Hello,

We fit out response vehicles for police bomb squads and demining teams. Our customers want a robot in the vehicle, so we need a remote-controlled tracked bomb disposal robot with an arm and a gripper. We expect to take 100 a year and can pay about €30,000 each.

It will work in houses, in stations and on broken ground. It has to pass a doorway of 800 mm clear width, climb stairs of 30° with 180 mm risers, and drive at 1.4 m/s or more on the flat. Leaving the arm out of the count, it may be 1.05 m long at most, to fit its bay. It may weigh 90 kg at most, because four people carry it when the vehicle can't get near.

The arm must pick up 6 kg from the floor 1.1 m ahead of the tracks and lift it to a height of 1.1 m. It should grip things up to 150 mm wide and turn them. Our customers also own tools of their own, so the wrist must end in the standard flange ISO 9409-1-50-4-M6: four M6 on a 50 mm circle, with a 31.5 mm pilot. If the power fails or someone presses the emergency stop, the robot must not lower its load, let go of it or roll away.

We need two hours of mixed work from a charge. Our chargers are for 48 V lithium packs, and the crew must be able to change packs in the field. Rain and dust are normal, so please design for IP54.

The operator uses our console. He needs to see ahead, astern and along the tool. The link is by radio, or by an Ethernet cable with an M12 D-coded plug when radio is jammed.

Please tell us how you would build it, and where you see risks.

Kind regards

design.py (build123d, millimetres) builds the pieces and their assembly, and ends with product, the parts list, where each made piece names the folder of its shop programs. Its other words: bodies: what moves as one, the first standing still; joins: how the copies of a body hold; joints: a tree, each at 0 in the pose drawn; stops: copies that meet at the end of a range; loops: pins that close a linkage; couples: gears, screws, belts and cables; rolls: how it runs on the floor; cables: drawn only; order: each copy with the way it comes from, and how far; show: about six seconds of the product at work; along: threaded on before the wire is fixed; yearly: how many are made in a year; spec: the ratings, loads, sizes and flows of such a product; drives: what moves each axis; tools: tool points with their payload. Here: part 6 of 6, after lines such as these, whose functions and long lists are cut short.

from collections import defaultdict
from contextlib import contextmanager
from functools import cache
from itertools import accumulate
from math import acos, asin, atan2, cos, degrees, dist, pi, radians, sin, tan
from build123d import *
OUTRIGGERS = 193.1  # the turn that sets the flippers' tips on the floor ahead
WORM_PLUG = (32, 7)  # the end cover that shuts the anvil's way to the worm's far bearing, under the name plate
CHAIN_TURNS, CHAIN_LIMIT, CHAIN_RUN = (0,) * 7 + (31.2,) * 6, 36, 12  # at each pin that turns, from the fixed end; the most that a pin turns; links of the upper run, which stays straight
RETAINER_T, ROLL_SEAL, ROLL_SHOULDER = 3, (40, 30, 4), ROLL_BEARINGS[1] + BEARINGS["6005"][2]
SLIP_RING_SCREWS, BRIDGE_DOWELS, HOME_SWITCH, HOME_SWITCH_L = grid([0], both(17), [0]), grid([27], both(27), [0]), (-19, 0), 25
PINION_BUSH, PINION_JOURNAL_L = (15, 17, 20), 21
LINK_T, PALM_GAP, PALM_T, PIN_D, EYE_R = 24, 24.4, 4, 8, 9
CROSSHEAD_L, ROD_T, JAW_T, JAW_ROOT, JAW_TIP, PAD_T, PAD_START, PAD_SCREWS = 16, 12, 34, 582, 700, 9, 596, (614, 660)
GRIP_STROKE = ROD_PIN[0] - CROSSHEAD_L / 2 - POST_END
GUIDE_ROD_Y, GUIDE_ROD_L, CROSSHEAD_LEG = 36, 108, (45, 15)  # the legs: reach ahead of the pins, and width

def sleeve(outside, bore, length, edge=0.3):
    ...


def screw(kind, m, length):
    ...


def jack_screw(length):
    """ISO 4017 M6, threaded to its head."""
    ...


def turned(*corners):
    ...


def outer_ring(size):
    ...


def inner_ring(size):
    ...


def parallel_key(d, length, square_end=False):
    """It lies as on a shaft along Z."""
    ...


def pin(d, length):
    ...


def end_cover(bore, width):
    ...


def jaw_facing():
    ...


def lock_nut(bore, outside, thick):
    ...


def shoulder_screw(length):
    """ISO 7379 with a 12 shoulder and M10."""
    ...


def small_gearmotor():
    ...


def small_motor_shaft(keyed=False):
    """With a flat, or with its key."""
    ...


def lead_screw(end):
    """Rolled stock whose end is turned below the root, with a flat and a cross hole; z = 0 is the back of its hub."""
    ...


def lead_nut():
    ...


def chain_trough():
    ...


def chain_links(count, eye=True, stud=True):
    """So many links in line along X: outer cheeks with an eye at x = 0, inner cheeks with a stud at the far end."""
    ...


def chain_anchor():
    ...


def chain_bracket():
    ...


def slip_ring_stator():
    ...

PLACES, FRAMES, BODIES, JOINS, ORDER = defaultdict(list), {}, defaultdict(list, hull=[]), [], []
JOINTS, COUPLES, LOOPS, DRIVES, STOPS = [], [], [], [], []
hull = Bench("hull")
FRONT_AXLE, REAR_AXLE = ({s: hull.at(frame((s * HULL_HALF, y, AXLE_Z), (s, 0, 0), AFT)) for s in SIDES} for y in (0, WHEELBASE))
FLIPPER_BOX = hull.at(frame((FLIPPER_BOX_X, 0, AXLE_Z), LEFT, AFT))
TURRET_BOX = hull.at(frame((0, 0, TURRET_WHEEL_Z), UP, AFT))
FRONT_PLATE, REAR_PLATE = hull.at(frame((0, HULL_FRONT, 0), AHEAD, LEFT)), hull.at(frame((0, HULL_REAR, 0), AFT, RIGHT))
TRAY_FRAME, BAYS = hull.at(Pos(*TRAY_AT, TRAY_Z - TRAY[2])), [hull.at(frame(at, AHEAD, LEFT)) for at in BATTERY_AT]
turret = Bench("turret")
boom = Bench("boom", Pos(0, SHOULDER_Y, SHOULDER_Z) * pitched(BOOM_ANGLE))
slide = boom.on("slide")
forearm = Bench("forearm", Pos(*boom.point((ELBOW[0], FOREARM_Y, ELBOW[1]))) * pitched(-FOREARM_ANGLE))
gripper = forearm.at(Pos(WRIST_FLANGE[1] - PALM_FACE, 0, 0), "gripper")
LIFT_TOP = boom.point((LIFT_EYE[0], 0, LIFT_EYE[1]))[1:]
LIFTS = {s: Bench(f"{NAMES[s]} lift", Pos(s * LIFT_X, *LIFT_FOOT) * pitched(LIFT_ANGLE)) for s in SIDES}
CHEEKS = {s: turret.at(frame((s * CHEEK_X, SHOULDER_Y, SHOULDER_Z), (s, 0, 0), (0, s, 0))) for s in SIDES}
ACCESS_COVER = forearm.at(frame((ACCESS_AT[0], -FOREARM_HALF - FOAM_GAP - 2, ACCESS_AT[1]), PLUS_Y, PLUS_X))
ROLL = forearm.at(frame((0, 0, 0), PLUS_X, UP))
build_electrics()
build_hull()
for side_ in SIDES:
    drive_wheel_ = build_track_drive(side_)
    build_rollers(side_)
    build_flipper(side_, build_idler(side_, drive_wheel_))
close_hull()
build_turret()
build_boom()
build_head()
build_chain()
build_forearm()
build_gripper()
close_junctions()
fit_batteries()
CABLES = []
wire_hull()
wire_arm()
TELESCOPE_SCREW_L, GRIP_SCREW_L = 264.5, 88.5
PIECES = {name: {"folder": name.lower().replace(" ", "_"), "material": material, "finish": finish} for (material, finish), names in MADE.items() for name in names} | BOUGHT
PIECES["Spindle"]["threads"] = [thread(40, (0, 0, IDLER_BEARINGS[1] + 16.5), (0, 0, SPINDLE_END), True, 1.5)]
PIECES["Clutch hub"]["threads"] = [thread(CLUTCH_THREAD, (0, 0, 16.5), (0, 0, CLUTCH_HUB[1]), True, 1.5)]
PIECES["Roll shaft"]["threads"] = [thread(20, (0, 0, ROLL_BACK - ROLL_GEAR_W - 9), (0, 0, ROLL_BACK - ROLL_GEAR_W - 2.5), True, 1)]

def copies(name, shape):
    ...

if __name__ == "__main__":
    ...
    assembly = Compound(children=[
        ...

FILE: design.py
        *copies("Shoulder screw 12x25", shoulder_screw(25)),  # Shoulder screw 12x25
        *copies("Shoulder screw 12x16", shoulder_screw(16)),  # Shoulder screw 12x16
        *copies("Bearing 6006 outer", outer_ring("6006")),  # Bearing 6006 outer
        *copies("Bearing 6006 inner", inner_ring("6006")),  # Bearing 6006 inner
        *copies("Seal 36x47", sleeve(47.2, 36, 7, 0.6)),  # Seal 36x47
        *copies("Roll seal", sleeve(ROLL_SEAL[0] + 0.2, *ROLL_SEAL[1:], 0.6)),  # Roll seal
        *copies("End cover", end_cover(47, 4)),  # End cover
        *copies("Worm end cover", end_cover(*WORM_PLUG)),  # Worm end cover
        *copies("Washer M4", sleeve(9, 4.3, 0.8, 0.05)),  # Washer M4
        *copies("Chain trough", chain_trough()),  # Chain trough
        *copies("Chain anchor", chain_anchor()),  # Chain anchor
        *copies("Chain link", chain_links(1)),  # Chain link
        *copies("Chain run", chain_links(CHAIN_RUN)),  # Chain run
        *copies("Chain bracket", chain_bracket()),  # Chain bracket
        *copies("Pinion bush", sleeve(PINION_BUSH[1] + 0.04, PINION_BUSH[0] + 0.04, PINION_BUSH[2], 0.2)),  # Pinion bush
        *copies("Home switch", pin(4, HOME_SWITCH_L)),  # Home switch
        *copies("Key 6x6x14", parallel_key(20, 14)),  # Key 6x6x14
        *copies("Lock nut KM4", lock_nut(20, 32, 6)),  # Lock nut KM4
        *copies("Roll gearmotor", small_gearmotor()),  # Roll gearmotor
        *copies("Roll gearmotor shaft", small_motor_shaft(keyed=True)),  # Roll gearmotor shaft
        *copies("Slip ring", slip_ring_stator()),  # Slip ring
        *copies("Slip ring rotor", turned((0, -10), (8.9, -10), (8.9, 15, 0.5), (0, 15))),  # Slip ring rotor
        *copies("Grip gearmotor", small_gearmotor()),  # Grip gearmotor
        *copies("Grip gearmotor shaft", small_motor_shaft()),  # Grip gearmotor shaft
        *copies("Grip screw", lead_screw(GRIP_SCREW_L)),  # Grip screw
        *copies("Grip nut", lead_nut()),  # Grip nut
        *copies("Bush 8x24", sleeve(PIN_D + 2.03, PIN_D + 0.05, 24, 0.2)),  # Bush 8x24
        *copies("Guide rod", pin(PIN_D, GUIDE_ROD_L)),  # Guide rod
        *copies("Jaw facing", jaw_facing()),  # Jaw facing
        *copies("Pin 8x32", pin(PIN_D, 32)),  # Pin 8x32
        *copies("Bush 8x12", sleeve(PIN_D + 2.03, PIN_D + 0.05, 12, 0.2)),  # Bush 8x12
        *copies("Pin 8x24", pin(PIN_D, 24)),  # Pin 8x24
        *copies("Button screw M4x8", screw("Button", 4, 8)),  # Button screw M4x8
        *copies("Button screw M4x10", screw("Button", 4, 10)),  # Button screw M4x10
        *copies("Button screw M4x6", screw("Button", 4, 6)),  # Button screw M4x6
        *copies("Cap screw M4x16", screw("Cap", 4, 16)),  # Cap screw M4x16
        *copies("Cap screw M4x12", screw("Cap", 4, 12)),  # Cap screw M4x12
        *copies("Cap screw M3x12", screw("Cap", 3, 12)),  # Cap screw M3x12
        *copies("Cap screw M3x20", screw("Cap", 3, 20)),  # Cap screw M3x20
        *copies("Hex screw M6x60", jack_screw(60)),  # Hex screw M6x60
        *copies("Cap screw M6x25", screw("Cap", 6, 25)),  # Cap screw M6x25
        *copies("Cap screw M3x30", screw("Cap", 3, 30)),  # Cap screw M3x30
        *copies("Set screw M3x4", screw("Set", 3, 4)),  # Set screw M3x4
        *copies("Sunk screw M6x25", screw("Sunk", 6, 25)),  # Sunk screw M6x25
        *copies("Sunk screw M3x12", screw("Sunk", 3, 12)),  # Sunk screw M3x12
        *copies("Button screw M4x12", screw("Button", 4, 12)),  # Button screw M4x12
        *copies("Button screw M4x16", screw("Button", 4, 16)),  # Button screw M4x16
        *copies("Cap screw M6x30", screw("Cap", 6, 30)),  # Cap screw M6x30
        *copies("Cap screw M6x16", screw("Cap", 6, 16)),  # Cap screw M6x16
        *copies("Cap screw M8x20", screw("Cap", 8, 20)),  # Cap screw M8x20
        *copies("Cap screw M8x70", screw("Cap", 8, 70)),  # Cap screw M8x70
        *copies("Cap screw M6x20", screw("Cap", 6, 20)),  # Cap screw M6x20
        *copies("Cap screw M5x20", screw("Cap", 5, 20)),  # Cap screw M5x20
        *copies("Sunk screw M6x16", screw("Sunk", 6, 16)),  # Sunk screw M6x16
        *copies("Button screw M5x40", screw("Button", 5, 40)),  # Button screw M5x40
        *copies("Sunk screw M8x20", screw("Sunk", 8, 20)),  # Sunk screw M8x20
        *copies("Cap screw M4x10", screw("Cap", 4, 10)),  # Cap screw M4x10
        *copies("Set screw M4x10", screw("Set", 4, 10)),  # Set screw M4x10
        *copies("Sunk screw M5x20", screw("Sunk", 5, 20)),  # Sunk screw M5x20
        *copies("Button screw M6x12", screw("Button", 6, 12)),  # Button screw M6x12
        *copies("Cap screw M5x16", screw("Cap", 5, 16)),  # Cap screw M5x16
        *copies("Sunk screw M4x8", screw("Sunk", 4, 8)),  # Sunk screw M4x8
        *copies("Sunk screw M4x12", screw("Sunk", 4, 12)),  # Sunk screw M4x12
        *copies("Button screw M5x12", screw("Button", 5, 12)),  # Button screw M5x12
        *copies("Set screw M8x20", screw("Set", 8, 20)),  # Set screw M8x20
        *copies("Cap screw M3x45", screw("Cap", 3, 45)),  # Cap screw M3x45
        *copies("Cap screw M3x10", screw("Cap", 3, 10)),  # Cap screw M3x10
        *copies("Cap screw M5x25", screw("Cap", 5, 25)),  # Cap screw M5x25
        *copies("Cap screw M5x30", screw("Cap", 5, 30)),  # Cap screw M5x30
        *copies("Sunk screw M3x6", screw("Sunk", 3, 6)),  # Sunk screw M3x6
        *copies("Cap screw M3x8", screw("Cap", 3, 8)),  # Cap screw M3x8
        *copies("Set screw M4x4", screw("Set", 4, 4)),  # Set screw M4x4
        *copies("Cap screw M4x35", screw("Cap", 4, 35)),  # Cap screw M4x35
        *copies("Cap screw M4x40", screw("Cap", 4, 40)),  # Cap screw M4x40
        *copies("Cap screw M3x16", screw("Cap", 3, 16)),  # Cap screw M3x16
        *copies("Button screw M3x10", screw("Button", 3, 10)),  # Button screw M3x10
    ])

# The fingers' linkage stands open to the weather, so the gripper has a sealed motor and bearings, and stainless screw and rods.
# The joints of the hull's plates, lamps, cameras, head, junction box, motor cover, their lids and the tube ends are bedded in sealant, and screws in metal are set in thread locker; neither is drawn
product = {
    "name": "Tracked bomb disposal robot with telescopic arm", "yearly": 100,
    "pieces": PIECES, "bodies": dict(BODIES), "joins": JOINS, "joints": JOINTS, "stops": STOPS, "loops": LOOPS, "couples": COUPLES, "drives": DRIVES, "cables": CABLES, "order": ORDER,
    "rolls": {"along": [0, -1, 0], "wheels": [["left track", "Track wheel-1"], ["right track", "Track wheel-2"]]},
    "tools": [{"on": "Jaw pad-1", "at": gripper.point((PAD_SCREWS[1], 0, 0)), "payload_kg": 6}],  # at full reach with the flippers forward as outriggers
    "show": [
        {"move": {"shoulder": 16, "elbow": -30, "flippers": 0, "grip": GRIP_STROKE}, "seconds": 0.8},
        {"move": {"roll": 300, "flippers": OUTRIGGERS}, "seconds": 1.2},
        {"move": {"shoulder": -30, "elbow": -88}, "seconds": 1.2},
        {"move": {"grip": 8}, "seconds": 0.5},
        {"move": {"shoulder": 26, "telescope": 200, "elbow": -45, "wrist": 90}, "seconds": 1.2},
        {"move": {"turret": 70, "telescope": 30, "roll": 0}, "seconds": 1.3}],
    "spec": {"grams": 70000,
             "volts": 48, "ip": 54, "run_hours": 2, "mates": [["Roll shaft-1", "PCD 50"]]}}
